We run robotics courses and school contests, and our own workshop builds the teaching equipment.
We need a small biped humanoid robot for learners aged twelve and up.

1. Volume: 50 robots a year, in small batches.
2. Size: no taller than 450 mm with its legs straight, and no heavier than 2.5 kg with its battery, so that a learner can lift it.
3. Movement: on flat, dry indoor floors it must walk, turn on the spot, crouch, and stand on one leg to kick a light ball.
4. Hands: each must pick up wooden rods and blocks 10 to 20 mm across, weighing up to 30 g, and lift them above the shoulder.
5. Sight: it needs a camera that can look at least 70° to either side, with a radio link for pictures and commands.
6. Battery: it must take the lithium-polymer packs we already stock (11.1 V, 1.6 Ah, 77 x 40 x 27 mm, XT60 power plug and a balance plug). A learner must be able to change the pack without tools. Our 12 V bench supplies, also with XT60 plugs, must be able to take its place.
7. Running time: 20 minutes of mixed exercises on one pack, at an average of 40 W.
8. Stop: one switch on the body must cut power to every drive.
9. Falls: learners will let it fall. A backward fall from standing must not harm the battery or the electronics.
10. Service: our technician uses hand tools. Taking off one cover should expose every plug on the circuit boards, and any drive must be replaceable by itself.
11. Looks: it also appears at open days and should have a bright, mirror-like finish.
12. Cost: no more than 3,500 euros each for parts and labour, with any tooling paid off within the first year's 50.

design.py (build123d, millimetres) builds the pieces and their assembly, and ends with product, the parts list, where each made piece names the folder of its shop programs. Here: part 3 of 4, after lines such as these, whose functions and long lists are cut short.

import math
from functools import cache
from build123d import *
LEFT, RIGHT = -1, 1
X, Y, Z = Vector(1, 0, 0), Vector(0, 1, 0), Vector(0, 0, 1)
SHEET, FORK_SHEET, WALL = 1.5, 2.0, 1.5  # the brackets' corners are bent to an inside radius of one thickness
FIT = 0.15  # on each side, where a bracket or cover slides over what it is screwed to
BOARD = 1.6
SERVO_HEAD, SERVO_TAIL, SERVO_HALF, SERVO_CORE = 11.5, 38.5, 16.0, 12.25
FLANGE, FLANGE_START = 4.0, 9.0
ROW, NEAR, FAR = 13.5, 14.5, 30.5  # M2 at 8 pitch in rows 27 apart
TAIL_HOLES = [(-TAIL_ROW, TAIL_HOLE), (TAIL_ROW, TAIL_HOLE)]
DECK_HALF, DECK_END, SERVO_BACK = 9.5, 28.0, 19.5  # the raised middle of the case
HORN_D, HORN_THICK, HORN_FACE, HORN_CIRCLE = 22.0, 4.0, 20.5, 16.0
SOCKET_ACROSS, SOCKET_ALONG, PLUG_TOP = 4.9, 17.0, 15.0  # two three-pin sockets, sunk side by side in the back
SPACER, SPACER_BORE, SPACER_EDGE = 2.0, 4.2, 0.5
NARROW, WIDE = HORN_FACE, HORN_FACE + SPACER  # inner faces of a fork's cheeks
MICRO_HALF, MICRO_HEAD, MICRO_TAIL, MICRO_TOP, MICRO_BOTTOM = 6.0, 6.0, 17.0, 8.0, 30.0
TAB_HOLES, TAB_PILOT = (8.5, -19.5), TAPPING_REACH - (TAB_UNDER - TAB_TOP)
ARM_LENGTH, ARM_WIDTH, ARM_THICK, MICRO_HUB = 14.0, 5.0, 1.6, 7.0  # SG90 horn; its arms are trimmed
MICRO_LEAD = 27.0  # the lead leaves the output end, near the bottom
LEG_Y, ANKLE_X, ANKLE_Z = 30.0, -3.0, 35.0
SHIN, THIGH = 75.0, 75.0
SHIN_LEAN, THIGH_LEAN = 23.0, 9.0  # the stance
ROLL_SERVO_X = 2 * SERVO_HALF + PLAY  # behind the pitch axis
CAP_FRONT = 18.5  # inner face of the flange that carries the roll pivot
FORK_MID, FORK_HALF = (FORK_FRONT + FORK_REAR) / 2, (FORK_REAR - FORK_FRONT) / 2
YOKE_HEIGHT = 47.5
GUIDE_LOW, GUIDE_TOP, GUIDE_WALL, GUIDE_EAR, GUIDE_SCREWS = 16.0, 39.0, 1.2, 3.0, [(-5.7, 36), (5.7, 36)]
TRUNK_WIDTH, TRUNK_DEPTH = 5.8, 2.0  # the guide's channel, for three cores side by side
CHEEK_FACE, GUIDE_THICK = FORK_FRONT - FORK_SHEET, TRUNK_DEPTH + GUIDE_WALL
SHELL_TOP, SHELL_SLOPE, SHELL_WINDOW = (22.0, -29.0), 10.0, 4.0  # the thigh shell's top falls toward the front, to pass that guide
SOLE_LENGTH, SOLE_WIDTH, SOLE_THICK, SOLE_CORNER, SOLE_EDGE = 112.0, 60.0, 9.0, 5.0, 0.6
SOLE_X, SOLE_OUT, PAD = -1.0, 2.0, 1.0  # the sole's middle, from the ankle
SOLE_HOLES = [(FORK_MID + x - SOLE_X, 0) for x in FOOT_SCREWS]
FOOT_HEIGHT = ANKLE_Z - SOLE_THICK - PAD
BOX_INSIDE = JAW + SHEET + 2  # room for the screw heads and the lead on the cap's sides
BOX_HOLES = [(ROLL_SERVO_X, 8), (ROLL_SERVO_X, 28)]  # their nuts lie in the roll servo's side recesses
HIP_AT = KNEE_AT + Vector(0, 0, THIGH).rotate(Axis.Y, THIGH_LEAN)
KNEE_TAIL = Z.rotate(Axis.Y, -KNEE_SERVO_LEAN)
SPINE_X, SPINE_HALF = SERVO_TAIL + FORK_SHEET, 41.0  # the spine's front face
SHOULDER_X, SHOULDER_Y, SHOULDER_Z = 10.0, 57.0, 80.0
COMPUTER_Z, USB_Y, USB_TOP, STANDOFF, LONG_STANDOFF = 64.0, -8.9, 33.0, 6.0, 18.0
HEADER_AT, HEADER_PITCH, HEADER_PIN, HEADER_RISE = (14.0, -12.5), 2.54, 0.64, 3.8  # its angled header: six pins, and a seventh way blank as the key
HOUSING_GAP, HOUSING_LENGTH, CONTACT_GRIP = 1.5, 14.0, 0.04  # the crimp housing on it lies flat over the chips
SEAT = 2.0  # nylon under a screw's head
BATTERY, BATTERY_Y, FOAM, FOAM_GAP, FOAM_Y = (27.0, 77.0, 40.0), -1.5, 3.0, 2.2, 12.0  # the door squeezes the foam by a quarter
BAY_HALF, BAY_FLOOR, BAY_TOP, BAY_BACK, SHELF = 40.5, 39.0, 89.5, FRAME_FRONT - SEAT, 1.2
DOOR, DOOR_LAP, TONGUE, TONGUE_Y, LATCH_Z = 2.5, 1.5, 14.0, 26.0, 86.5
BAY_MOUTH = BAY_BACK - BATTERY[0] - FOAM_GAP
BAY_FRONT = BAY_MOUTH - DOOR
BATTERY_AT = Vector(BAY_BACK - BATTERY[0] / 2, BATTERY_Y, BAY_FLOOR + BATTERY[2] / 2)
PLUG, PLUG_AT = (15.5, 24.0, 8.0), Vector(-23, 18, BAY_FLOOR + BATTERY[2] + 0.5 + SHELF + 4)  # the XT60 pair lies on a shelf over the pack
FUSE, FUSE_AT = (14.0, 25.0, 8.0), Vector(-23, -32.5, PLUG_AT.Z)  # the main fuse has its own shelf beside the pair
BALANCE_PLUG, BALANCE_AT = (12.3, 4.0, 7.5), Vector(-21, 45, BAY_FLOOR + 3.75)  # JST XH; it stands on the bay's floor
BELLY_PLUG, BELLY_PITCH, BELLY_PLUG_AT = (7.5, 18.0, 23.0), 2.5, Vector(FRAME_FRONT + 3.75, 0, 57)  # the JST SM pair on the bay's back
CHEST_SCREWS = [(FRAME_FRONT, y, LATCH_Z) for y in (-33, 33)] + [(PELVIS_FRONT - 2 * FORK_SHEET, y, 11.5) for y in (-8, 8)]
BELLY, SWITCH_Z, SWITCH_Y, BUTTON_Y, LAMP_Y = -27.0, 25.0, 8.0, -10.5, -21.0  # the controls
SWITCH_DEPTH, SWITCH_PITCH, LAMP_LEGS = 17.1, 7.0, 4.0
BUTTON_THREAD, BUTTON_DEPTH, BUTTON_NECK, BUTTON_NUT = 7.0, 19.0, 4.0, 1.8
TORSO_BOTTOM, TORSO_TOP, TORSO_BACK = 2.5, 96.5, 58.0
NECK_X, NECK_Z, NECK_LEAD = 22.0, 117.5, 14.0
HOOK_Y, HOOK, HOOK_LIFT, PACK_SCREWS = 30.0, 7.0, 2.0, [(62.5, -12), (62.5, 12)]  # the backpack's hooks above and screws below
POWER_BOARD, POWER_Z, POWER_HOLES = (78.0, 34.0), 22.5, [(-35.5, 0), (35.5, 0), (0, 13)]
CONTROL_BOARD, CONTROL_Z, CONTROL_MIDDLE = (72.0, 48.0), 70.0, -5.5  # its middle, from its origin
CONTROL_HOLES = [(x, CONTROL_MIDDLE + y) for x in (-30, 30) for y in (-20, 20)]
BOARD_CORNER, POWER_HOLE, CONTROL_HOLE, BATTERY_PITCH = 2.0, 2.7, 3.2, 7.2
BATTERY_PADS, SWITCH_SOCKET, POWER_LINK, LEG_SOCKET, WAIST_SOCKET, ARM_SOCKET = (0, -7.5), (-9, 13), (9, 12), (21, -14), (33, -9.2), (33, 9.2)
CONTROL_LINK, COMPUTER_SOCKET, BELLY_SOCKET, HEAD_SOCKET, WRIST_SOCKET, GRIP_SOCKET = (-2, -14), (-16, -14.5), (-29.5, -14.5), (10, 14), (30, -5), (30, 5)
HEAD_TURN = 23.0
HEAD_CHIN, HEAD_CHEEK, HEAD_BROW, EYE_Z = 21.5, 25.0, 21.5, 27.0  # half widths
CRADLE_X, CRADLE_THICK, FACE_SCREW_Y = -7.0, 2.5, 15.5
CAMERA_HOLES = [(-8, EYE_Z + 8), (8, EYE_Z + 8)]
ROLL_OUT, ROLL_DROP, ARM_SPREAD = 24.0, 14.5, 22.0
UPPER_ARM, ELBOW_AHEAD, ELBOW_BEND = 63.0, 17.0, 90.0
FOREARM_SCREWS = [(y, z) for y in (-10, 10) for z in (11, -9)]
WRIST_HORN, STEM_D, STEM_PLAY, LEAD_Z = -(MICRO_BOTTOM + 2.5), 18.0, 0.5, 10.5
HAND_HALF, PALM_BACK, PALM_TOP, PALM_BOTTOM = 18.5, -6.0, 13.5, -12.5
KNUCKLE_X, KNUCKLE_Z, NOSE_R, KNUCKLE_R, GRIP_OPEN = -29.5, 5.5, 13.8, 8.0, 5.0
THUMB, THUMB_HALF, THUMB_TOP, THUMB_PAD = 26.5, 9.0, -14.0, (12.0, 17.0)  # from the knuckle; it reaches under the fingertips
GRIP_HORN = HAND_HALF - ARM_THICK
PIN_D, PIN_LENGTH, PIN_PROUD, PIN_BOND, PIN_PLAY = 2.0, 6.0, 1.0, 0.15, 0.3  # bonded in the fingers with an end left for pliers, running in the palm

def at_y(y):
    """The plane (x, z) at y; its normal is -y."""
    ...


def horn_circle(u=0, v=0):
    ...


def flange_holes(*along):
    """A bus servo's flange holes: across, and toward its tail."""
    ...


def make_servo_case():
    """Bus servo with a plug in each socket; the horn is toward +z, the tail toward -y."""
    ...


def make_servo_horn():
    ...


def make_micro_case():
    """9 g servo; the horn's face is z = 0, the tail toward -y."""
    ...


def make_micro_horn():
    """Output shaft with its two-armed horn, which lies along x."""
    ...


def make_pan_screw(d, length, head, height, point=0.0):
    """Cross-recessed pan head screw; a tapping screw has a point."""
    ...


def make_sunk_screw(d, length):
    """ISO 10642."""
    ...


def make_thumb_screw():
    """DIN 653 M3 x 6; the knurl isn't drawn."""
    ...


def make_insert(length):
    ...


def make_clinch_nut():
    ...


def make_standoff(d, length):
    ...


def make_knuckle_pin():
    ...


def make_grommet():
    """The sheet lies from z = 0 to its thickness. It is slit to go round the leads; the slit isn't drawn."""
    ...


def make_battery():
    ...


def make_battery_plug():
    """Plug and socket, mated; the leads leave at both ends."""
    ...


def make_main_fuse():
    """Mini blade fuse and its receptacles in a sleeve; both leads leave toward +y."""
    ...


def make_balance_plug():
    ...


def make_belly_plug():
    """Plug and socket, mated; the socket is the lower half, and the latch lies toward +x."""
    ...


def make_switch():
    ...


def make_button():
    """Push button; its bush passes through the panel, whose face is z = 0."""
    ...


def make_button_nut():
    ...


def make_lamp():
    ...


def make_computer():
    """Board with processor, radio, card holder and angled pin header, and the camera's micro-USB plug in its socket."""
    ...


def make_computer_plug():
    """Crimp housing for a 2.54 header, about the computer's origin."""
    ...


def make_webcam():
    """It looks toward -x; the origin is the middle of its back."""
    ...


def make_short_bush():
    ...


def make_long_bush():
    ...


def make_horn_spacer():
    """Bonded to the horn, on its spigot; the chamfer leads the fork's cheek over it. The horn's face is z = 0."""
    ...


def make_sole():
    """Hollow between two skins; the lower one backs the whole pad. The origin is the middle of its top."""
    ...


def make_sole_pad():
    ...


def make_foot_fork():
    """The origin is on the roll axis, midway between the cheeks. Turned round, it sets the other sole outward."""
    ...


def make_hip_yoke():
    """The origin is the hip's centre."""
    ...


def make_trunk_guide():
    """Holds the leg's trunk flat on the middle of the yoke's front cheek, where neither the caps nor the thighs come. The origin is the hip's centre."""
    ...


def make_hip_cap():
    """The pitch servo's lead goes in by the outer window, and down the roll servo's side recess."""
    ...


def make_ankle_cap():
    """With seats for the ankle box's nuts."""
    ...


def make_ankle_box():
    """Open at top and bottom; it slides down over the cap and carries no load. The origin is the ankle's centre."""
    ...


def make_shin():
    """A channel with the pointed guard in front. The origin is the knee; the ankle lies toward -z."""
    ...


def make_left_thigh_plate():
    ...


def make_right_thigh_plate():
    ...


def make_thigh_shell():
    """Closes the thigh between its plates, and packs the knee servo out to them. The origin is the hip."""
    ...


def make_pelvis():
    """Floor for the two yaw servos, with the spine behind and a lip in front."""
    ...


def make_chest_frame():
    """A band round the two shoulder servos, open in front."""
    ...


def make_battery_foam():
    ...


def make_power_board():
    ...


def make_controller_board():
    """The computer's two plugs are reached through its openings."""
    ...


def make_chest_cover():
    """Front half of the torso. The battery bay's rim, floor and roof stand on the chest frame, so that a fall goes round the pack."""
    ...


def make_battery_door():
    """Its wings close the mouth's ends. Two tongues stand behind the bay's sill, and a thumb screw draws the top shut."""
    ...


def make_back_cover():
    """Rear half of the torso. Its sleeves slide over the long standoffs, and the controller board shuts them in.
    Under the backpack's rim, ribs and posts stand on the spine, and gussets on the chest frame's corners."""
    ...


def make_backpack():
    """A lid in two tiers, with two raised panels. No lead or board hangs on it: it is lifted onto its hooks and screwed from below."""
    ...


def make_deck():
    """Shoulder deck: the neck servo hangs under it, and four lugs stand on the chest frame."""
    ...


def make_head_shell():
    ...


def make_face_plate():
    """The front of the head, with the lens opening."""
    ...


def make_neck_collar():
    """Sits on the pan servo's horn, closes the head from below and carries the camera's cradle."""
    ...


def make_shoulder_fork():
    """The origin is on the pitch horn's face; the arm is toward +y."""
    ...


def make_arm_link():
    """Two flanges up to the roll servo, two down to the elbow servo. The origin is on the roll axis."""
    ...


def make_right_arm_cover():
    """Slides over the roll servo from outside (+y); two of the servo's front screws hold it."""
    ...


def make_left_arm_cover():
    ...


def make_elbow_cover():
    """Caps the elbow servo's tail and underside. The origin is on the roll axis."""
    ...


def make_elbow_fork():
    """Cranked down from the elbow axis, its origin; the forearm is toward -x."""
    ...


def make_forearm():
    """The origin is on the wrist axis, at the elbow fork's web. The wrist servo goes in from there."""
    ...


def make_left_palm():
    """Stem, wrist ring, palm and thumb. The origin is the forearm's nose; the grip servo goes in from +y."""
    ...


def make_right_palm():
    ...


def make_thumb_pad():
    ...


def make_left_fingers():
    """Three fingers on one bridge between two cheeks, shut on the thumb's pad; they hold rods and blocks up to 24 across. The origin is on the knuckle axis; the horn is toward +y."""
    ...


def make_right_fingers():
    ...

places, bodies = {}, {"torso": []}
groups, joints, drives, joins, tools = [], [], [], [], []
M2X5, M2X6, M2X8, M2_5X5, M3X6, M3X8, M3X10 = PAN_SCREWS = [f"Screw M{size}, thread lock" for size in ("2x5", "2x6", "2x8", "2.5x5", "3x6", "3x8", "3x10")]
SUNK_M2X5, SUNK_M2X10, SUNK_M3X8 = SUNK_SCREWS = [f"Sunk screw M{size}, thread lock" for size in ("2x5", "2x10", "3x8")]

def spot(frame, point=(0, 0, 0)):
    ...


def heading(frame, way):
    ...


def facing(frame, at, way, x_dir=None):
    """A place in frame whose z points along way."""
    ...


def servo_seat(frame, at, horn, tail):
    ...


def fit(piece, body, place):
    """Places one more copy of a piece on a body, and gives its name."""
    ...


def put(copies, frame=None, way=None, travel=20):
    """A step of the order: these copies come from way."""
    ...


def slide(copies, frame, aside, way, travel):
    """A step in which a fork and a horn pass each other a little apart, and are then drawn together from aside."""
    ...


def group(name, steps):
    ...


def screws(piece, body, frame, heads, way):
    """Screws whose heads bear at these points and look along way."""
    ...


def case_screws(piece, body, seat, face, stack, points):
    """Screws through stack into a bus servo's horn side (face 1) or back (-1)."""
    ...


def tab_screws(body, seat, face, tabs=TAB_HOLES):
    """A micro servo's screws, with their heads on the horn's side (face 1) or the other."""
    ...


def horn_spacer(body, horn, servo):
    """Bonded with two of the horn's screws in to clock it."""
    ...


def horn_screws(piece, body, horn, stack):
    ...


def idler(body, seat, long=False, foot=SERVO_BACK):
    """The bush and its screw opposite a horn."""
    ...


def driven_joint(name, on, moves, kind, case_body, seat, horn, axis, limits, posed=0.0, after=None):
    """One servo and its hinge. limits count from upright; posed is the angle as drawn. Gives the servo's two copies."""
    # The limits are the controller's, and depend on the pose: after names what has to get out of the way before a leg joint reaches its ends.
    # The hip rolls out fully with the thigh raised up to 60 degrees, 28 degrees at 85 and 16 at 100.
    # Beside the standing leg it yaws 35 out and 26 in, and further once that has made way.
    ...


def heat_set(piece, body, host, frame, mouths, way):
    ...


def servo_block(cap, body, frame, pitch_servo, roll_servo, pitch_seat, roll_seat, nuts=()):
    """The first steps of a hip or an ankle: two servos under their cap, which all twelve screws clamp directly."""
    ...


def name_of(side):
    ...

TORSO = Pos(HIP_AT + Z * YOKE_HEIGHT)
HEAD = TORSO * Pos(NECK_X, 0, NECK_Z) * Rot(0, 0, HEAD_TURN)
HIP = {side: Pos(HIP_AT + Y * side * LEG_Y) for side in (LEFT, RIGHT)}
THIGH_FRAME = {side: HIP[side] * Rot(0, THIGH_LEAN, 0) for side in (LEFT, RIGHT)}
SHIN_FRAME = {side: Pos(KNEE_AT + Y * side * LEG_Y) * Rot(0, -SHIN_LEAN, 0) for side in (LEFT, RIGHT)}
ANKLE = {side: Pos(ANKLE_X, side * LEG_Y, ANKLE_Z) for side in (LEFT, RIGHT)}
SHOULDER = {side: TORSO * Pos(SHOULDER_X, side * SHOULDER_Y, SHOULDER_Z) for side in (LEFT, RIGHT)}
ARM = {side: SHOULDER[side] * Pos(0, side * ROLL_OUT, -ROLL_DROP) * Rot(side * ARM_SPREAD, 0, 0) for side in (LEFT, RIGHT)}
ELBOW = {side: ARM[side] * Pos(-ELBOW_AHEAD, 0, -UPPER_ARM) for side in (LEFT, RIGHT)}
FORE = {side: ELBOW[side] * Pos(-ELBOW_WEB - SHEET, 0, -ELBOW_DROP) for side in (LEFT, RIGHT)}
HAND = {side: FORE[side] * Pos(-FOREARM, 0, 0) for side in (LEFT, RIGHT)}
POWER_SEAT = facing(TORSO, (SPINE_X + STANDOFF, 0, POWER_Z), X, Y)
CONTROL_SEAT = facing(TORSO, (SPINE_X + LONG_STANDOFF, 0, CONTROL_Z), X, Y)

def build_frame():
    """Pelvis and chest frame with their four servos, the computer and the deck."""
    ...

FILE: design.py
def build_leg(side):
    s, out = name_of(side), side * Y
    yoke, hip, thigh, shin, ankle, foot = (f"{s} {link}" for link in ("hip yoke", "hip", "thigh", "shin", "ankle", "foot"))
    at_hip, on_thigh, on_shin, at_ankle = HIP[side], THIGH_FRAME[side], SHIN_FRAME[side], ANKLE[side]
    raised, astride = {f"{s} hip pitch": 50}, {f"{name_of(-side)} hip roll": 15}

    # The pitch servo's horn faces inward and its sockets outward, so that no lead lies between the two hips.
    roll, pitch, horn = servo_seat(at_hip, X * ROLL_SERVO_X, X, Z), servo_seat(at_hip, (0, 0, 0), -out, Z), servo_seat(on_thigh, (0, 0, 0), -out, Z)
    roll_servo = driven_joint(f"{s} hip roll", yoke, hip, "Leg servo", hip, roll, roll, [side, 0, 0], (-10, 45), after=raised)
    pitch_servo = driven_joint(f"{s} hip pitch", hip, thigh, "Leg servo", hip, pitch, horn, [0, 1, 0], (-25, 100), THIGH_LEAN)
    steps = servo_block("Hip cap", hip, at_hip, pitch_servo, roll_servo, pitch, roll)
    hip_roll = roll

    knee, knee_horn = servo_seat(on_thigh, -Z * THIGH, out, KNEE_TAIL), servo_seat(on_shin, (0, 0, 0), out, Z)
    knee_servo = driven_joint(f"{s} knee", thigh, shin, "Leg servo", thigh, knee, knee_horn, [0, -1, 0], (0, 110), THIGH_LEAN + SHIN_LEAN, raised)
    link = [put(fit("Thigh shell", thigh, on_thigh)), put(knee_servo, on_thigh, -KNEE_TAIL, 55)]
    for plate, y, face in (("Left thigh plate", -NARROW, LEFT), ("Right thigh plate", NARROW + SHEET, RIGHT)):
        link += [put(fit(plate, thigh, on_thigh * Location(at_y(y))), on_thigh, face * Y, 5),
                 case_screws(SUNK_M2X10, thigh, knee, face * side, NARROW + SHEET - SERVO_HALF, flange_holes(NEAR, FAR))]
    steps += [slide(group(f"{s} thigh", link), on_thigh, -out, -Z, 30), horn_screws(M2X5, thigh, horn, SHEET), *idler(hip, pitch)]

    steps += [horn_spacer(shin, knee_horn, knee_servo), slide(fit("Shin", shin, on_shin), on_shin, out, -Z, 35),
              horn_screws(M2X6, shin, knee_horn, SPACER + SHEET), *idler(thigh, knee, long=True)]

    roll, pitch, horn = servo_seat(at_ankle, X * ROLL_SERVO_X, X, Z), servo_seat(at_ankle, (0, 0, 0), out, Z), servo_seat(on_shin, -Z * SHIN, out, Z)
    pitch_servo = driven_joint(f"{s} ankle pitch", shin, ankle, "Leg servo", ankle, pitch, horn, [0, 1, 0], (-25, 60), SHIN_LEAN)
    roll_servo = driven_joint(f"{s} ankle roll", ankle, foot, "Leg servo", ankle, roll, roll, [side, 0, 0], (-25, 25), after=astride)
    on_sole = at_ankle * Pos(SOLE_X, side * SOLE_OUT, -FOOT_HEIGHT)
    sole, pad = fit("Sole", foot, on_sole), fit("Sole pad", foot, on_sole * Pos(0, 0, -SOLE_THICK - PAD))
    joins.append([pad, sole, "glue"])
    shoe = [put(sole), heat_set("Long insert", foot, sole, on_sole, [(x, y, 0) for x, y in SOLE_HOLES], Z), put(pad, on_sole, -Z, 3),
            put(fit("Foot fork", foot, at_ankle * Pos(FORK_MID, 0, 0) * Rot(0, 0, 90 - 90 * side)), on_sole, Z, 5),
            screws(M3X8, foot, on_sole, [(x, y, FORK_SHEET) for x, y in SOLE_HOLES], Z)]
    block = servo_block("Ankle cap", ankle, at_ankle, pitch_servo, roll_servo, pitch, roll, BOX_HOLES)
    block += [slide(group(f"{s} foot", shoe), at_ankle, X, -Z, 30), horn_screws(M2X5, foot, roll, FORK_SHEET),
              *idler(ankle, roll, foot=ROLL_SERVO_X + CAP_FRONT + SHEET)]
    block += [put(fit("Ankle box", ankle, at_ankle), at_ankle, Z, 60)]
    block += [screws(SUNK_M3X8, ankle, at_ankle, [(x, face * (BOX_INSIDE + WALL), z) for x, z in BOX_HOLES], face * Y) for face in (LEFT, RIGHT)]
    block += [horn_spacer(shin, horn, pitch_servo)]
    steps += [slide(group(f"{s} ankle block", block), on_shin, -out, -Z, 70), horn_screws(M2X6, shin, horn, SPACER + SHEET), *idler(ankle, pitch, long=True)]

    return [put(fit("Hip yoke", yoke, at_hip), at_hip, -Z, 10),
            horn_screws(SUNK_M2X5, yoke, servo_seat(at_hip, (0, 0, YOKE_HEIGHT + HORN_FACE), -Z, X), FORK_SHEET),
            slide(group(f"{s} leg", steps), at_hip, -X, -Z, 60), horn_screws(M2X5, yoke, hip_roll, FORK_SHEET),
            *idler(hip, hip_roll, foot=ROLL_SERVO_X + CAP_FRONT + SHEET),
            put(fit("Trunk guide", yoke, at_hip), at_hip, -X, 10), screws(SUNK_M2X5, yoke, at_hip, [(CHEEK_FACE - GUIDE_THICK, y, z) for y, z in GUIDE_SCREWS], -X)]


def build_arm(side):
    s, out = name_of(side), side * Y
    shoulder, upper, fore, hand, fingers = (f"{s} {link}" for link in ("shoulder", "upper arm", "forearm", "hand", "fingers"))
    at_shoulder, on_arm, at_elbow, on_fore, on_hand = SHOULDER[side], ARM[side], ELBOW[side], FORE[side], HAND[side]
    across = heading(on_arm, Y)

    roll, horn = servo_seat(on_arm, (0, 0, 0), X, -Z), servo_seat(at_shoulder, (0, side * ROLL_OUT, -ROLL_DROP), X, -Z)
    elbow = servo_seat(at_elbow, (0, 0, 0), out, X)
    roll_servo = driven_joint(f"{s} shoulder roll", shoulder, upper, "Bus servo", upper, roll, horn, [side, 0, 0], (0, 90), ARM_SPREAD)
    elbow_servo = driven_joint(f"{s} elbow", upper, fore, "Bus servo", upper, elbow, elbow, across, (0, 100), ELBOW_BEND)
    stack = FIT + SHEET
    link = [put(fit("Arm link", upper, on_arm)), put(roll_servo, on_arm, Z, 35),
            case_screws(M2X5, upper, roll, 1, stack, flange_holes(NEAR, FAR)), case_screws(M2X5, upper, roll, -1, stack, flange_holes(NEAR)),
            put(elbow_servo, on_arm, -X, 45), *(case_screws(M2X5, upper, elbow, face, stack, flange_holes(NEAR)) for face in (1, -1)),
            put(fit("Elbow cover", upper, on_arm), on_arm, X, 25), *(case_screws(M2X8, upper, elbow, face, stack + FIT + WALL, TAIL_HOLES) for face in (1, -1)),
            put(fit(f"{s.title()} arm cover", upper, on_arm), on_arm, out, 45), case_screws(M2X8, upper, roll, -1, stack + SEAT, flange_holes(FAR)),
            horn_spacer(shoulder, horn, roll_servo)]

    wrist, wrist_horn = servo_seat(on_fore, X * WRIST_HORN, -X, Y), facing(on_fore, X * WRIST_HORN, -X, Y)
    knuckle = on_hand * Pos(KNUCKLE_X, 0, KNUCKLE_Z)
    on_fingers = knuckle * Rot(0, GRIP_OPEN, 0)
    grip, grip_horn = servo_seat(knuckle, -out * GRIP_HORN, -out, X), facing(on_fingers, -out * GRIP_HORN, -out, X)
    wrist_servo = driven_joint(f"{s} wrist", fore, hand, "Micro servo", fore, wrist, wrist_horn, [1, 0, 0], (-80, 80))
    grip_servo = driven_joint(f"{s} grip", hand, fingers, "Micro servo", hand, grip, grip_horn, across, (0, 70), GRIP_OPEN)
    comb, pin = fit(f"{s.title()} fingers", fingers, on_fingers), fit("Knuckle pin", fingers, facing(knuckle, out * (HAND_HALF + PIN_PROUD), -out))
    palm, pad = fit(f"{s.title()} palm", hand, on_hand), fit("Thumb pad", hand, knuckle * Pos(THUMB_PAD[0] / 2 + 0.5 - THUMB, 0, THUMB_TOP))
    joins.extend([[pin, comb, "glue"], [pad, palm, "glue"]])
    tools.append({"on": comb, "at": spot(on_fingers, (-24, 0, THUMB_TOP + PAD)), "payload_kg": 0.03})
    fork = [put(fit("Elbow fork", fore, at_elbow)), put(fit("Grommet", fore, facing(on_fore, Z * LEAD_Z, X)), on_fore, X, 5)]
    forearm = [put(fit("Forearm", fore, on_fore)), put(wrist_servo[0], on_fore, X, 35), tab_screws(fore, wrist, -1), put(wrist_servo[1], on_fore, -X, 50),
               put(palm, on_hand, -X, 45), screws("Screw M2x6", hand, wrist_horn, [(0, 0, SEAT)], Z),
               put(grip_servo, on_hand, -out, 35), tab_screws(hand, grip, 1, TAB_HOLES[1:]), put(pad, on_hand, Z, 2),
               put(comb, on_fingers, -X, 25), screws("Screw M2x6", fingers, grip_horn, [(0, 0, ARM_THICK)], Z), put(pin, on_hand, out, 7),
               put(group(f"{s} elbow fork", fork), on_fore, X, 5), screws("Tapping screw 9.5", fore, on_fore, [(SHEET, y, z) for y, z in FOREARM_SCREWS], X)]

    return [put(fit("Shoulder fork", shoulder, at_shoulder * Rot(0, 0, 90 - 90 * side)), at_shoulder, out, 10),
            horn_screws(M2X5, shoulder, servo_seat(at_shoulder, -out * HORN_FACE, out, -Z), SHEET),
            slide(group(f"{s} upper arm", link), at_shoulder, -X, out, 40), horn_screws(M2X6, shoulder, horn, SPACER + SHEET), *idler(upper, roll, long=True),
            slide(group(f"{s} forearm", forearm), on_arm, out, -X, 30), horn_screws(M2X5, fore, elbow, SHEET), *idler(upper, elbow)]


def build_power():
    """The power board goes on first: its battery lead passes through the spine, and later through the back of the bay."""
    return [put(fit("Power board", "torso", POWER_SEAT), TORSO, X, 20), screws(M2_5X5, "torso", POWER_SEAT, [(x, y, BOARD) for x, y in POWER_HOLES], Z)]


def build_chest():
    """The chest cover with its controls, wired to the belly socket. The belly plug's loop lets it be joined or parted with the cover held 50 off."""
    cover, socket = fit("Chest cover", "torso", TORSO), fit("Belly plug", "torso", TORSO * Pos(BELLY_PLUG_AT))
    switch, button, nut = (fit(piece, "torso", facing(TORSO, (BELLY, y, SWITCH_Z), -X, Y)) for piece, y in (("Switch", SWITCH_Y), ("Button", BUTTON_Y), ("Button nut", BUTTON_Y)))
    lamp = fit("Lamp", "torso", facing(TORSO, (BELLY + WALL + 1, LAMP_Y, SWITCH_Z), -X, Z))
    joins.extend([[switch, cover, "snap"], [lamp, cover, "glue"], [socket, cover, "glue"]])
    chest = [put(cover), heat_set("Short insert", "torso", cover, TORSO, [(BAY_MOUTH, 0, LATCH_Z)], -X),
             put(switch, TORSO, -X, 20), put(button, TORSO, X, 15), put(nut, TORSO, -X, 10), put(lamp, TORSO, X, 8), put(socket, TORSO, X, 8)]
    return [put(group("chest cover", chest), TORSO, -X, 40), screws(M3X6, "torso", TORSO, [(x - SEAT, y, z) for x, y, z in CHEST_SCREWS], -X)]


def build_back():
    """Both boards stand on the spine with their sockets to the rear: every lead is plugged in the open, and the backpack is the last cover to go on."""
    return [put(fit("Back cover", "torso", TORSO), TORSO, X, 55),
            put(fit("Controller board", "torso", CONTROL_SEAT), TORSO, X, 20), screws(M3X6, "torso", CONTROL_SEAT, [(x, y, BOARD) for x, y in CONTROL_HOLES], Z),
            {"put": [fit("Backpack", "torso", TORSO)], "path": [[0, 0, -HOOK_LIFT], [30, 0, 0]]},
            screws("Tapping screw 6.5", "torso", TORSO, [(x, y, TORSO_BOTTOM) for x, y in PACK_SCREWS], -Z)]


def build_battery():
    """The pack goes in and out by hand, in one straight move with both its plugs. The main fuse stays in the bay, on the robot's own lead."""
    pack = [fit(piece, "torso", TORSO * Pos(at)) for piece, at in (("Battery", BATTERY_AT), ("Battery plug", PLUG_AT), ("Balance plug", BALANCE_AT))]
    door, foams = fit("Battery door", "torso", TORSO), [fit("Battery foam", "torso", facing(TORSO, (BAY_MOUTH, y, BATTERY_AT.Z), X, Y)) for y in (-FOAM_Y, FOAM_Y)]
    joins.extend([foam, door, "glue"] for foam in foams)
    swing = {"at": spot(TORSO, (BAY_FRONT, 0, BAY_FLOOR - DOOR_LAP)), "axis": [0, -1, 0], "angle": 8}
    return [put(fit("Main fuse", "torso", TORSO * Pos(FUSE_AT)), TORSO, -X, 35), put(pack, TORSO, -X, 35), {**put(group("battery door", [put(door), put(foams, TORSO, X, 5)]), TORSO, Z, 3), "turn": swing},
            screws("Thumb screw", "torso", TORSO, [(BAY_FRONT, 0, LATCH_Z)], -X)]


def build_head():
    return [put(fit("Neck collar", "head", HEAD), HEAD, Z, 8), screws("Screw M2x6", "head", HEAD, [(0, 0, SEAT)], Z),
            put(fit("Webcam", "head", HEAD * Pos(CRADLE_X, 0, EYE_Z)), HEAD, -X, 15),
            screws("Screw M2x6", "head", HEAD, [(CRADLE_X + SEAT, y, z) for y, z in CAMERA_HOLES], X),
            put(fit("Head shell", "head", HEAD), HEAD, Z, 45), put(fit("Face plate", "head", HEAD), HEAD, -X, 20),
            screws("Tapping screw 9.5", "head", HEAD, [(CRADLE_X - SEAT, y, EYE_Z) for y in (-FACE_SCREW_Y, FACE_SCREW_Y)], -X)]


def copies(piece, shape):
    return [place * shape for place in places[piece]]


def made(folder, material, finish="chrome"):
    return {"folder": folder, "material": material, "finish": finish}


def size_of(screw):
    return screw.split(",")[0].split()[-1]


def tapped(d, start, end):
    return {"male": False, "d": d, "pitch": {2: 0.4, 3: 0.5, 7: 0.75}[d], "from": list(start), "to": list(end)}


def bus_servo(name, model):
    """The case and the output of a bus servo."""
    bought = f"bus servo {model}, 12 V DC motor, 254:1 spur gears, potentiometer, 300 degrees"
    case = [tapped(2, (u, -v, face * SERVO_HALF), (u, -v, face * (SERVO_HALF - FLANGE))) for u, v in flange_holes(NEAR, (NEAR + FAR) / 2, FAR) for face in (1, -1)]
    case += [tapped(2, (u, -v, face * SERVO_HALF), (u, -v, face * (SERVO_HALF - 6.5))) for u, v in TAIL_HOLES for face in (1, -1)]
    case += [tapped(3, (0, 0, -SERVO_BACK), (0, 0, 7 - SERVO_BACK))]
    horn = [tapped(2, (x, y, HORN_FACE), (x, y, HORN_FACE - HORN_THICK)) for x, y in horn_circle()]
    return {f"{name} case": {"bought": bought, "material": "PA6-GF30", "finish": "black plastic", "grams": 52, "threads": case},
            f"{name} horn": {"bought": bought, "material": "PA6-GF30", "finish": "black plastic", "grams": 3, "threads": horn}}


# ================================================================ leads
# the cores' diameter and colours
TRUNK, BUS_LEAD, SERVO_LEAD = (1.8, ["black"] * 3), (1.3, ["black"] * 3), (0.9, ["black"] * 3)

BATTERY_RED, BATTERY_BLACK = (3.3, ["red"]), (3.3, ["black"])
BATTERY_LEAD, BALANCE_LEAD, LINK_LEAD = (3.3, ["red", "black"]), (1.1, ["black", "blue", "yellow", "red"]), (1.3, ["black", "red", "white"])
SWITCH_LEAD, BUTTON_LEAD, LAMP_LEAD = (1.0, ["black", "blue"]), (1.0, ["black", "white"]), (1.0, ["black", "green"])
HOST_LEAD, USB_LEAD = (1.0, ["red", "black", "yellow", "white", "blue", "green"]), (0.8, ["red", "white", "green", "black"])
DUCT = (SERVO_CORE + SERVO_HALF) / 2 + FIT  # the middle of the gap between a pitch servo and a roll servo's back
TURN = 3 * BUS_LEAD[0]
LYING = PLUG_TOP + TURN  # a bus lead that has left its plug and lies along the servo's back
POWER_FACE, CONTROL_FACE = Vector(SPINE_X + STANDOFF + BOARD, 0, POWER_Z), Vector(SPINE_X + LONG_STANDOFF + BOARD, 0, CONTROL_Z)


def run(body, frame, *stops, side=RIGHT):
    """Points of a lead on one body as they lie on the right side, each with its direction, and with a pitch where the cores lie flat."""
    def sided(vector):
        vector = Vector(vector)
        return Vector(vector.X, side * vector.Y, vector.Z)

    return [(body, Vector(spot(frame, sided(at))), Vector(heading(frame, sided(way))), Vector(heading(frame, sided(flat[0]))) * flat[0].length if flat else None)
            for at, way, *flat in stops]


def inside(*stops, side=RIGHT):
    return run("torso", TORSO, *stops, side=side)


def ending(stops):
    """The same stops the other way."""
    return [(at, -Vector(way), *flat) for at, way, *flat in reversed(stops)]


def board_plug(face, at, pitch, height):
    """From a socket's pins straight out to the top of its plug."""
    return [(face + Vector(x, *at), X, pitch) for x in (0, height)]


def bus_plug(axis, back, tail, across, toward=None):
    """From a bus servo's socket on the side across, out of its back and along it: toward the tail, or slantwise and on toward one flank."""
    top = Vector(axis) + tail * SOCKET_ALONG + across * SOCKET_ACROSS
    stops = [(top + back * PLUG_TOP, back, 2.5 * across)]
    if toward is None:
        return [*stops, (top + back * LYING + tail * (TURN + 0.5), tail, 2.5 * across)]
    slant = (tail + toward).normalized()
    return [*stops, (top + back * LYING + slant * (TURN + 0.5), slant, 2.5 * across), (top + back * LYING + tail * 6 + toward * 10.5, toward, 1.4 * tail)]


def lead(kind, *runs):
    """One cable for each core, laid together along these runs."""
    d, colours = kind
    stops, count = [stop for some in runs for stop in some], len(colours)
    cores = [{"d": d, "finish": f"{colour} plastic", "through": []} for colour in colours]
    last = stops[0][2]
    row = Plane((0, 0, 0), z_dir=last).x_dir  # from the first core toward the last
    for body, at, way, pitch in stops:
        if last.cross(way).length > 1e-3:
            row = row.rotate(Axis((0, 0, 0), last.cross(way)), last.get_angle(way))
        if pitch is None:
            asides = [row.cross(way).rotate(Axis((0, 0, 0), way), 360 * (k - (count - 1) / 2) / count) * (d / 2 / math.sin(math.pi / count)) for k in range(count)]
        else:
            pitch *= math.copysign(1, pitch.dot(row))
            asides, row = [pitch * (k - (count - 1) / 2) for k in range(count)], (pitch - way * pitch.dot(way)).normalized()
        for core, aside in zip(cores, asides):
            core["through"].append([body, [round(v, 2) for v in at + aside], [round(v, 3) for v in way]])
        last = way
    return cores


def leg_leads(side):
    """A trunk in three lengths from the power board to the ankle, and from its splices a drop to each leg servo."""
    yoke, hip, thigh, shin, ankle = (f"{name_of(side)} {link}" for link in ("hip yoke", "hip", "thigh", "shin", "ankle"))
    flank, socket, cheek = Y.cross(KNEE_TAIL), POWER_FACE + Vector(2.6, *LEG_SOCKET), CHEEK_FACE - TRUNK_DEPTH / 2
    at_hip, at_knee, at_ankle = ((-5, 0, -14.5), -Y, 1.9 * X), ((9, -3, -56), (0.2, 0, -1), 1.9 * Y), ((0, 0, 44), X, 1.9 * Y)
    into_roll_servo = ending(bus_plug(X * ROLL_SERVO_X, -X, Z, Y))
    return [
        # No lead lies between the hips. From its lacing on the yaw servo the trunk hangs in a loop to the belly's arch, runs down the yoke's front
        # cheek under the guide, and rounds the roll pivot on the outer side to its splice under the pitch servo.
        lead(TRUNK, inside((socket + Z * 6, Z, 3.5 * Y), (socket + Z * 23, Z, 3.5 * Y), ((50.5, 19, 37.5), (-0.2, -0.4, 1), 2.4 * Y),
                           ((44, 15, 42), (-1, -0.5, 0), 1.9 * Y), ((37, 12, 39.5), (-1, -0.3, -0.6)), ((24, 11, 33), (-1, 0, -0.3)), ((15.5, 10, 22), -Z),
                           ((5, 7.5, 7.5), (-1, -0.1, 0)), ((-11, 14.5, 12), (-0.5, 1, 0.4)), ((-20, 25.5, 10.5), (-0.9, 0.7, -0.8)), side=side),
             run(yoke, HIP[side], ((cheek, 0, YOKE_HEIGHT - 2), -Z, 1.9 * Y), ((cheek, 0, GUIDE_LOW), -Z, 1.9 * Y), ((cheek - 1.5, 12, 1), (0, 0.4, -1)), side=side),
             run(hip, HIP[side], ((-16, 12, -14), (1, -0.1, -0.2)), at_hip, side=side)),
        lead(TRUNK, run(hip, HIP[side], at_hip, ((-4, -13, -22), (0.2, 0, -1)), side=side),
             run(thigh, THIGH_FRAME[side], ((SHELL_WINDOW, -1, -32.5), (0, 1, -0.8)), ((3, 10, -42), (0.2, 0, -1)), ((7, 3.5, -48.5), (0.3, -1, -0.3)), at_knee, side=side)),
        lead(TRUNK, run(thigh, THIGH_FRAME[side], at_knee, ((15.5, 0, -72), (0.2, 0.2, -1)), side=side),
             run(shin, SHIN_FRAME[side], ((9, 13, -16), (-0.8, 0.4, -0.5)), ((-6, 12, -20), (-0.6, -1, -0.1)), ((-11, -3, -22), (0.1, -1, -0.1)), side=side),
             run(ankle, ANKLE[side], ((-13, -9, 45), (1, 0.2, -0.1)), at_ankle, side=side)),
        lead(BUS_LEAD, run(hip, HIP[side], at_hip, ((3, -9, -14), (1, -0.4, 0)), ((DUCT, -10.75, -5), Z, 1.3 * X),
                           ((DUCT, -10.75, 20), Z, 1.3 * X), ((DUCT, -3, 29), Y), *into_roll_servo, side=side)),
        lead(BUS_LEAD, run(hip, HIP[side], *bus_plug((0, 0, 0), Y, Z, X, X), ((18, LYING, 22.5), X, 1.4 * Z), ((28.5, DUCT, 22.5), X, 1.4 * Z), ((34.5, DUCT, 16.5), -Z, 1.4 * X),
                           ((26, DUCT, -4), (-1, -0.2, -1)), ((5, 9, -14), (-1, -0.2, 0)), at_hip, side=side)),
        lead(BUS_LEAD, run(thigh, THIGH_FRAME[side], *bus_plug(-Z * THIGH, -Y, KNEE_TAIL, flank, flank), ((-3, -13, -44), (0.6, 1, 0)), at_knee, side=side)),
        lead(BUS_LEAD, run(ankle, ANKLE[side], at_ankle, ((8, 1, 44), X), ((DUCT, 3, 38), -Z), *into_roll_servo, side=side)),
        lead(BUS_LEAD, run(ankle, ANKLE[side], at_ankle, ((7, -7, 43), -Y, 1.3 * X), ((6, -14.5, 42.8), -Y, 1.3 * X), ((SOCKET_ACROSS, -LYING, SERVO_TAIL), -Z, 1.3 * X),
                           *ending(bus_plug((0, 0, 0), -Y, Z, X)), side=side))]


def arm_leads(side):
    """Two chains of two bus servos each, and the hand's two pulse leads."""
    upper, fore, hand = (f"{name_of(side)} {link}" for link in ("upper arm", "forearm", "hand"))
    yaw, shoulder = (0, LEG_Y, HORN_FACE), (SHOULDER_X, SHOULDER_Y - HORN_FACE, SHOULDER_Z)

    def to_armpit(k):
        """From the spine's slot to the lacing at the waist, and on in a free loop; k lays three leads side by side.
        The loop is 135 long, for the 119 that the raised and spread arm takes, and a braided sleeve keeps it off the fork's edges."""
        beside = 60 + 2.2 * k
        return inside(((42, 21 + 2 * k, 43), -X), ((32, 33 + k, 42 + k), (-0.5, 1, -0.1)), ((22, 45 + 1.5 * k, 39.5), (-1, 0.3, 0)), ((2, 52 + 1.5 * k, 39), (-1, 0.6, -0.2)),
                      ((-18, beside, 29), -X), ((-45, beside, 59), Z), ((-33, beside, 81), X), ((-22, beside, 70), -Z), side=side)

    def to_forearm(socket, k):
        """A micro servo's lead from the controller to the elbow fork's grommet."""
        return [inside(*board_plug(CONTROL_FACE, socket, 2.54 * Z, 13), (CONTROL_FACE + Vector(17.5, 25 + k, socket[1] - 4), (0, -1, -1)), ((71, 22 + k, 51), (-0.7, 0, -1)),
                       ((59, 22 + k, 38.5), -X), side=side),
                to_armpit(k),
                run(upper, ARM[side], ((-27, 2.2 * k - 24, -12), (0.1, -0.3, -1)), ((-17, 2.2 * k - 24, -28), (1, 0, -0.6)), ((-12, k - 21.5, -38), (0, 0.3, -1)),
                    ((k - 14, -13, -46.5), (-0.4, 1, -0.1)), ((-22, k, -47.5), -X), side=side),
                run(fore, FORE[side], ((0, k, 29), (-0.2, 0, -1)), ((9, k, 17.5), -Z), ((3.5, k, LEAD_Z), -X), ((-2, k, LEAD_Z), -X), side=side)]

    grip = MICRO_LEAD - GRIP_HORN  # the lead's outlet lies on the hand's outer side
    return [
        lead(BUS_LEAD, inside(*board_plug(POWER_FACE, WAIST_SOCKET, 2.5 * Z, 8), ((61, 28, 17), (0, -1, 0.8)), ((58, 19, 33), (-0.5, -0.3, 1)), ((46, 17, 43.5), -X),
                              ((38, 19, 43), (-1, 0.6, -0.2)), ((30, 31, 39.5), (-0.7, 1, 0)), *ending(bus_plug(yaw, Z, X, Y)), side=side)),
        lead(BUS_LEAD, inside(*bus_plug(yaw, Z, X, -Y, -Y), ((21, 9, 45), (-0.3, 0, 1)), *ending(bus_plug(shoulder, -Y, -Z, X)), side=side)),
        lead(BUS_LEAD, inside(*board_plug(POWER_FACE, ARM_SOCKET, 2.5 * Z, 8), ((61, 28, 32.5), -Y), ((55, 22, 37), (-1, -0.2, 0.7)), side=side), to_armpit(0),
             run(upper, ARM[side], ((-27, -21, -13), (0, 0.3, -1)), *ending(bus_plug((0, 0, 0), -X, -Z, -Y, -Y)), side=side)),
        lead(BUS_LEAD, run(upper, ARM[side], bus_plug((0, 0, 0), -X, -Z, Y)[0], ((-22, 3.5, -20), (-1, -0.6, -0.8)), ((-24, -6, -28), (0, -1, -0.6)), ((-21.5, -19.5, -35), (0.8, -1, -0.3)),
                           ((-8, -21.5, -39), (1, 0.1, -0.3)), *ending(bus_plug((-ELBOW_AHEAD, 0, -UPPER_ARM), -Y, X, Z, Z)), side=side)),
        lead(SERVO_LEAD, *to_forearm(WRIST_SOCKET, -1), run(fore, FORE[side], ((-6, -side * 4, 8.5), (-0.2, -side, -0.6)), ((-6, -side * 10.5, 3.5), -Z),
                                                             ((WRIST_HORN + MICRO_LEAD, -side * (MICRO_HEAD + 0.5), 0), side * Y), side=side)),
        lead(SERVO_LEAD, *to_forearm(GRIP_SOCKET, 1), run(fore, FORE[side], ((-23, 1, LEAD_Z), -X), ((-33, 9, 9.5), -X), side=side),
             run(hand, HAND[side], ((31.5, 3, 10.8), (-1, -1, -0.1)), ((24.5, 0, 7), (-1, 0, -0.6)), ((-5, 2, -1.8), -X), ((-14.5, 6, -1.8), (-0.7, 1, 0)),
                 ((-22, grip, -1.8), -X), ((-35, grip, -1.8), -X), ((-38.6, grip, 2), Z), ((KNUCKLE_X - MICRO_HEAD - 0.5, grip, KNUCKLE_Z), X), side=side))]


def torso_leads():
    computer, pack_end, pair = SPINE_X + STANDOFF + BOARD, BATTERY_Y + BATTERY[1] / 2, BATTERY_PITCH
    to_belly = [*board_plug(CONTROL_FACE, BELLY_SOCKET, 2 * Y, 8), ((72, -26, 50.5), (-0.2, 0.6, -1)), ((66, -19, 43), (-0.7, 0.5, -1)), ((58, -15, 38.5), (-1, 0.3, 0))]

    def to_bay(side):
        """One core from the power board to the battery bay, on the pair's side toward +y (1) or -y (-1)."""
        stops = [(POWER_FACE + Vector(-BOARD, *BATTERY_PADS), -X, pair * Y), ((22, 0, 15), -X, 3.4 * Y), ((8, 0, 29), Z, 3.4 * Y), ((8, 0, 42), Z, 3.4 * Y),
                 ((19, -2, 54), X, 3.4 * Y), ((31, -4, 66), Z, 3.4 * Y), ((17, -6, 80), -X, 3.4 * Y), ((-10, -7, 84), (-1, 0, 0.1), 3.6 * Y)]
        return [(Vector(at) + apart * (side / 2), way, apart) for at, way, apart in stops]

    def belly_pins(way, end):
        """Two of the belly plug's six ways, at its upper end (1) or its lower (-1)."""
        return BELLY_PLUG_AT + Vector(0, 2 * way * BELLY_PITCH, end * BELLY_PLUG[2] / 2), -Z, BELLY_PITCH * Y

    def service_loop(way):
        """From the spine's slot to the belly plug, with the slack that lets the chest cover come off."""
        y = 2 * way - 12.5
        return [((41.5, y, 43), -X, Y), ((35, y, 50), Z, Y), ((35, y, 79), Z, Y), ((29, y, 85), -X, Y), ((23, y, 76), -Z, Y), ((17, y, 58), -X, Y),
                ((11, y, 67), Z, Y), ((4, y + 2.5 + way, 75.5), (-1, 1, 0.2)), belly_pins(way, 1)]

    def from_controller(pins):
        """Two of the controller's four pins for the belly."""
        return [(Vector(at) + Y * pins * (2 if flat else 1), way, *flat) for at, way, *flat in to_belly]

    return [
        lead(BATTERY_BLACK, inside(*to_bay(1), (PLUG_AT + Vector(pair / 2, -PLUG[1] / 2, 0), Y, pair * X))),
        lead(BATTERY_RED, inside(*to_bay(-1), (FUSE_AT + Vector(pair / 2, FUSE[1] / 2, 0), -Y, pair * X))),
        lead(BATTERY_RED, inside((FUSE_AT + Vector(-pair / 2, FUSE[1] / 2, 0), Y, pair * X), (PLUG_AT + Vector(-pair / 2, -PLUG[1] / 2, 0), Y, pair * X))),
        lead(BATTERY_LEAD, inside((PLUG_AT + Y * PLUG[1] / 2, Y, pair * X), ((PLUG_AT.X, pack_end, PLUG_AT.Z), Y, pair * X), ((PLUG_AT.X, pack_end + 11, PLUG_AT.Z - 11), -Z, pair * X),
                                  ((PLUG_AT.X, pack_end, PLUG_AT.Z - 22), -Y, pair * X))),
        lead(BALANCE_LEAD, inside(((BAY_BACK - 4, pack_end, 73), Y, 1.2 * X), ((BAY_BACK - 3.5, pack_end + 6, 66), -Z, 1.2 * X), (BALANCE_AT + Z * BALANCE_PLUG[2] / 2, -Z, 2.5 * X))),
        lead(SWITCH_LEAD, inside(*board_plug(POWER_FACE, SWITCH_SOCKET, 2 * Y, 8), ((61, -14, 34), -Y), ((54, -18.5, 39), (-1, 0.3, 0.8)), *service_loop(1))),
        lead(BUTTON_LEAD, inside(*from_controller(1), *service_loop(0))),
        lead(LAMP_LEAD, inside(*from_controller(-1), *service_loop(-1))),
        lead(SWITCH_LEAD, inside(belly_pins(1, -1), ((-2, 6.5, 32), -Z, 4 * Y), ((BELLY + SWITCH_DEPTH, SWITCH_Y, SWITCH_Z), -X, SWITCH_PITCH * Y))),
        lead(BUTTON_LEAD, inside(belly_pins(0, -1), ((-1, -6, 32), (0, -0.5, -1), 3 * Y), ((BELLY + BUTTON_DEPTH, BUTTON_Y, SWITCH_Z), -X, 4 * Y))),
        lead(LAMP_LEAD, inside(belly_pins(-1, -1), ((-8, -13, 33), (-0.6, -1, -0.6)), ((BELLY + WALL + 1 + LAMP_LEGS, LAMP_Y, SWITCH_Z), -X, 2.5 * Z))),
        lead(LINK_LEAD, inside(*board_plug(POWER_FACE, POWER_LINK, 2.5 * Y, 10), ((64.5, 7, 41.5), (0.3, -0.2, 1)), ((75, -1, 51), (0.1, 0, 1), 1.5 * Y),
                               *ending(board_plug(CONTROL_FACE, CONTROL_LINK, 2.5 * Y, 10)))),
        lead(HOST_LEAD, inside(*board_plug(CONTROL_FACE, COMPUTER_SOCKET, 2 * Y, 8), ((72.5, -15, 51), -Z, 1.5 * Y), ((66.5, -10, 44), (-0.8, 0.5, -1), 1.2 * Y),
                               ((59.5, -5, 38.5), (-1, 0.3, 0), 1.2 * Y), ((53.5, -4, 45), Z, 1.1 * Y), ((53.5, -6, 67), Z, 1.1 * Y),
                               ((53, 3.5, 77.5), Y, 1.1 * Z), ((computer + HEADER_RISE, HEADER_AT[0], COMPUTER_Z + HEADER_AT[1] + HOUSING_GAP + HOUSING_LENGTH), -Z, HEADER_PITCH * Y))),
        lead(SERVO_LEAD, inside(*board_plug(CONTROL_FACE, HEAD_SOCKET, 2.54 * Y, 13), ((77, 10, 87.3), Z, 2 * Y), ((73, 10, 90.6), -X, 1.5 * Y), ((56, 9, 90.3), -X, Y),
                                ((42, 4, 98), -X), ((NECK_X + MICRO_HEAD + 0.5, 0, NECK_Z - MICRO_LEAD), -X))),
        lead(USB_LEAD, run("head", HEAD, ((CRADLE_X, 0, EYE_Z - 6), X), ((2, 1, EYE_Z - 3), (1, 0.3, 0.5))),
             inside(((NECK_X + NECK_LEAD, 0, NECK_Z + 2), -Z), ((NECK_X + NECK_LEAD, 0, 110), -Z), ((44, -5, 104), (1, -0.6, -0.1)),
                    ((computer + 1.4, USB_Y, COMPUTER_Z + USB_TOP), -Z)))]


# Rails; currents are at stall and 11.1 V: 2.0 A a leg servo, 1.4 A another bus servo, 0.75 A a micro servo at 5 V
#   11.1 V, 34 A with every drive stalled, 3.6 A on average: the pack, or a 12 V bench supply in its place, by the XT60 pair behind the battery door and 2 mm2
#     leads, with the 30 A main fuse beside the pair, to the power board's switching transistor. The rocker on the belly works that transistor, and is the stop:
#     it cuts every drive. A voltage monitor opens the transistor too, after a second below 9.6 V, and keeps it open until the rocker is switched off.
#     The pack is charged and balanced outside the robot. Behind the transistor lie seven branches, each with its own fuse:
#   Each leg, 10.2 A, 12 A fuse: a 15 A MR30 plug and a 0.75 mm2 trunk, with a spliced 0.34 mm2 drop to each of hip roll, hip pitch, knee, ankle pitch and
#     ankle roll. No servo's 3 A plug carries another's current.
#   Each waist (hip yaw, on to shoulder pitch) and each arm (shoulder roll, on to elbow), 2.8 A, 3 A fuse: a 3 A plug and a 0.34 mm2 chain of two servos.
#     The third core of all these is the 1 Mbit/s half-duplex bus. Each bus servo has its own driver, potentiometer and overload cut-out; there are no brakes or fans.
#   Controller, 2.4 A, 3 A fuse: the three-wire link to the controller board, which has two converters.
#   5 V 5 A for the micro servos alone, 3.75 A: one pulse lead each to head, wrists and grips. A shunt measures each grip's current, and the controller backs
#     the fingers off until it falls to a third of stall.
#   5 V for the logic, 0.7 A: the six-wire lead to the computer (supply, serial port, and reset and boot, by which it loads the controller's program), which feeds
#     the webcam by USB; and the 3.3 V regulator for processor, gyro, accelerometer, buzzer (low battery at 10.2 V), and the belly's lamp and its start and shut-down button.
#   The six wires to rocker, button and lamp part at the belly plug, so that the chest cover comes off with the back shut.
# Each servo's plug goes in before the cover over it, and the leads are laced to the servos' spare flange holes; the loops at the joints and at the belly plug
# hang free. Lacing, the sleeves of splices and arm loops, and the hands' extension plugs aren't drawn
cables = [core for cores in (*torso_leads(), *leg_leads(LEFT), *leg_leads(RIGHT), *arm_leads(LEFT), *arm_leads(RIGHT)) for core in cores]


def both(**angles):
    return {f"{name_of(side)} {joint.replace('_', ' ')}": angle for side in (LEFT, RIGHT) for joint, angle in angles.items()}


def leg(side, over=0, ahead=0.0, lift=0.0, yaw=0.0):
    """The angles that put a level sole so far ahead of its stance and so far up, while the body leans over one foot (LEFT or RIGHT) or stands between them (0)."""
    lean = over * LEAN
    forward = HIP_AT.X - ANKLE_X + ahead
    aside = side * LEG_Y * (1 - math.cos(math.radians(lean))) - over * SWAY
    down = HIP_AT.Z - ANKLE_Z - lift - side * LEG_Y * math.sin(math.radians(lean))
    roll, length = math.degrees(math.atan2(aside, down)), math.hypot(aside, down)
    pitch, bend = math.degrees(math.atan2(forward, length)), math.degrees(math.acos(math.hypot(forward, length) / (THIGH + SHIN)))
    angles = {"hip yaw": yaw, "hip roll": side * (roll + lean), "hip pitch": bend + pitch - THIGH_LEAN, "knee": 2 * bend - THIGH_LEAN - SHIN_LEAN,
              "ankle pitch": bend - pitch - SHIN_LEAN, "ankle roll": -side * roll}
    return {f"{name_of(side)} {joint}": round(angle, 1) for joint, angle in angles.items()}


def on_foot(over, standing, ahead, lift=0.0, yaw=0.0):
    """The weight is over one foot, whose arm is held out against the other leg's weight; the free foot is so far ahead and up."""
    arms = {f"{name_of(over)} shoulder roll": 35, f"{name_of(-over)} shoulder roll": -5, f"{name_of(over)} shoulder pitch": ahead / 2, f"{name_of(-over)} shoulder pitch": -ahead / 2}
    return {**leg(over, over, standing, 0 if lift else CROUCH), **leg(-over, over, ahead, lift or CROUCH, yaw), **arms}


# The weight goes over a foot before the other is lifted. Leaning so, the standing hip's roll servo holds about 0.45 N m, under its lasting torque.
LEAN, SWAY, CROUCH = 11.0, 20.0, 6.0  # it crouches while both feet are down
SHOW = [
    {"move": {**on_foot(RIGHT, 0, 0), "head pan": -HEAD_TURN}, "seconds": 0.7},
    {"move": on_foot(RIGHT, 0, 15, 25), "seconds": 0.4},
    {"move": on_foot(RIGHT, 0, 30), "seconds": 0.4},
    {"move": on_foot(LEFT, 15, -15), "seconds": 1.0},
    {"move": on_foot(LEFT, 5, -15, 25), "seconds": 0.4},
    {"move": on_foot(LEFT, 10, 70, 45, 15), "seconds": 0.4},
    {"move": on_foot(LEFT, 5, 5, 20), "seconds": 0.4},
    {"move": on_foot(LEFT, 5, 5), "seconds": 0.3},
    {"move": {**leg(LEFT), **leg(RIGHT), **both(shoulder_pitch=65, shoulder_roll=-12, elbow=-65, wrist=70, grip=60)}, "seconds": 0.9},
    {"move": both(grip=-GRIP_OPEN), "seconds": 0.3},
    {"move": {**both(shoulder_pitch=135, shoulder_roll=25, elbow=-30, wrist=-45), "head pan": -70}, "seconds": 0.8},
    {"move": {**both(shoulder_pitch=0, shoulder_roll=0, elbow=0, wrist=0, grip=0), "head pan": 0}, "seconds": 1.0},
]

if __name__ == "__main__":
    order = [*build_frame(), *build_leg(LEFT), *build_leg(RIGHT), *build_arm(LEFT), *build_arm(RIGHT), *build_head(),
             *build_power(), *build_chest(), *build_back(), *build_battery()]
    servo_case, servo_horn = make_servo_case(), make_servo_horn()
    assembly = Compound(children=[
        *copies("Pelvis", make_pelvis()),  # Pelvis
        *copies("Chest frame", make_chest_frame()),  # Chest frame
        *copies("Deck", make_deck()),  # Deck
        *copies("Chest cover", make_chest_cover()),  # Chest cover
        *copies("Battery door", make_battery_door()),  # Battery door
        *copies("Back cover", make_back_cover()),  # Back cover
        *copies("Backpack", make_backpack()),  # Backpack
        *copies("Power board", make_power_board()),  # Power board
        *copies("Controller board", make_controller_board()),  # Controller board
        *copies("Battery foam", make_battery_foam()),  # Battery foam
        *copies("Neck collar", make_neck_collar()),  # Neck collar
        *copies("Head shell", make_head_shell()),  # Head shell
        *copies("Face plate", make_face_plate()),  # Face plate
        *copies("Hip yoke", make_hip_yoke()),  # Hip yoke
        *copies("Trunk guide", make_trunk_guide()),  # Trunk guide
        *copies("Hip cap", make_hip_cap()),  # Hip cap
        *copies("Thigh shell", make_thigh_shell()),  # Thigh shell
        *copies("Left thigh plate", make_left_thigh_plate()),  # Left thigh plate
        *copies("Right thigh plate", make_right_thigh_plate()),  # Right thigh plate
        *copies("Shin", make_shin()),  # Shin
        *copies("Ankle cap", make_ankle_cap()),  # Ankle cap
        *copies("Ankle box", make_ankle_box()),  # Ankle box
        *copies("Foot fork", make_foot_fork()),  # Foot fork
        *copies("Sole", make_sole()),  # Sole
        *copies("Sole pad", make_sole_pad()),  # Sole pad
        *copies("Shoulder fork", make_shoulder_fork()),  # Shoulder fork
        *copies("Arm link", make_arm_link()),  # Arm link
        *copies("Left arm cover", make_left_arm_cover()),  # Left arm cover
        *copies("Right arm cover", make_right_arm_cover()),  # Right arm cover
        *copies("Elbow cover", make_elbow_cover()),  # Elbow cover
        *copies("Elbow fork", make_elbow_fork()),  # Elbow fork
        *copies("Forearm", make_forearm()),  # Forearm
        *copies("Left palm", make_left_palm()),  # Left palm
        *copies("Right palm", make_right_palm()),  # Right palm
        *copies("Thumb pad", make_thumb_pad()),  # Thumb pad
        *copies("Left fingers", make_left_fingers()),  # Left fingers
        *copies("Right fingers", make_right_fingers()),  # Right fingers
        *copies("Horn spacer", make_horn_spacer()),  # Horn spacer
        *copies("Short bush", make_short_bush()),  # Short bush
        *copies("Long bush", make_long_bush()),  # Long bush
        *copies("Leg servo case", servo_case),  # Leg servo case
        *copies("Leg servo horn", servo_horn),  # Leg servo horn
        *copies("Bus servo case", servo_case),  # Bus servo case
        *copies("Bus servo horn", servo_horn),  # Bus servo horn
        *copies("Micro servo case", make_micro_case()),  # Micro servo case
        *copies("Micro servo horn", make_micro_horn()),  # Micro servo horn
        *copies("Battery", make_battery()),  # Battery
        *copies("Battery plug", make_battery_plug()),  # Battery plug
        *copies("Main fuse", make_main_fuse()),  # Main fuse
        *copies("Balance plug", make_balance_plug()),  # Balance plug
        *copies("Belly plug", make_belly_plug()),  # Belly plug
        *copies("Switch", make_switch()),  # Switch
        *copies("Button", make_button()),  # Button
        *copies("Button nut", make_button_nut()),  # Button nut
        *copies("Lamp", make_lamp()),  # Lamp
        *copies("Computer", make_computer()),  # Computer
        *copies("Computer plug", make_computer_plug()),  # Computer plug
        *copies("Webcam", make_webcam()),  # Webcam
        *copies("Grommet", make_grommet()),  # Grommet
        *copies("Knuckle pin", make_knuckle_pin()),  # Knuckle pin
        *copies("Clinch nut", make_clinch_nut()),  # Clinch nut
        *copies("Standoff", make_standoff(2.5, STANDOFF)),  # Standoff
        *copies("Long standoff", make_standoff(3, LONG_STANDOFF)),  # Long standoff
        *copies("Short insert", make_insert(4)),  # Short insert
        *copies("Long insert", make_insert(6)),  # Long insert
        *copies("Thumb screw", make_thumb_screw()),  # Thumb screw
        *copies(M2X5, make_pan_screw(2, 5, 4, 1.6)),  # Screw M2x5, thread lock
        *copies(M2X6, make_pan_screw(2, 6, 4, 1.6)),  # Screw M2x6, thread lock
        *copies("Screw M2x6", make_pan_screw(2, 6, 4, 1.6)),  # Screw M2x6
        *copies(M2X8, make_pan_screw(2, 8, 4, 1.6)),  # Screw M2x8, thread lock
        *copies(M2_5X5, make_pan_screw(2.5, 5, 5, 2.1)),  # Screw M2.5x5, thread lock
        *copies(M3X6, make_pan_screw(3, 6, 5.6, 2.4)),  # Screw M3x6, thread lock
        *copies(M3X8, make_pan_screw(3, 8, 5.6, 2.4)),  # Screw M3x8, thread lock
        *copies(M3X10, make_pan_screw(3, 10, 5.6, 2.4)),  # Screw M3x10, thread lock
        *copies(SUNK_M2X5, make_sunk_screw(2, 5)),  # Sunk screw M2x5, thread lock
        *copies(SUNK_M2X10, make_sunk_screw(2, 10)),  # Sunk screw M2x10, thread lock
        *copies(SUNK_M3X8, make_sunk_screw(3, 8)),  # Sunk screw M3x8, thread lock
        *copies("Tapping screw 6.5", make_pan_screw(2.2, 6.5, 4.2, 1.83, 1.76)),  # Tapping screw 6.5
        *copies("Tapping screw 9.5", make_pan_screw(2.2, 9.5, 4.2, 1.83, 1.76)),  # Tapping screw 9.5
    ])

    ALLOY, NYLON, MICRO = "aluminium 5052-H32", "PA12", "micro servo 9 g, 5 V DC motor, spur gears, potentiometer, 1.6 kgf cm"
    BRACKETS = ["Pelvis", "Chest frame", "Hip cap", "Left thigh plate", "Right thigh plate", "Shin", "Foot fork",
                "Shoulder fork", "Arm link", "Elbow fork"]
    COVERS = ["Deck", "Chest cover", "Battery door", "Back cover", "Backpack", "Neck collar", "Head shell", "Face plate", "Thigh shell", "Ankle box", "Sole",
              "Left arm cover", "Right arm cover", "Elbow cover", "Forearm", "Left palm", "Right palm", "Left fingers", "Right fingers"]
    product = {
        "name": "small biped humanoid robot",
        "yearly": 50,
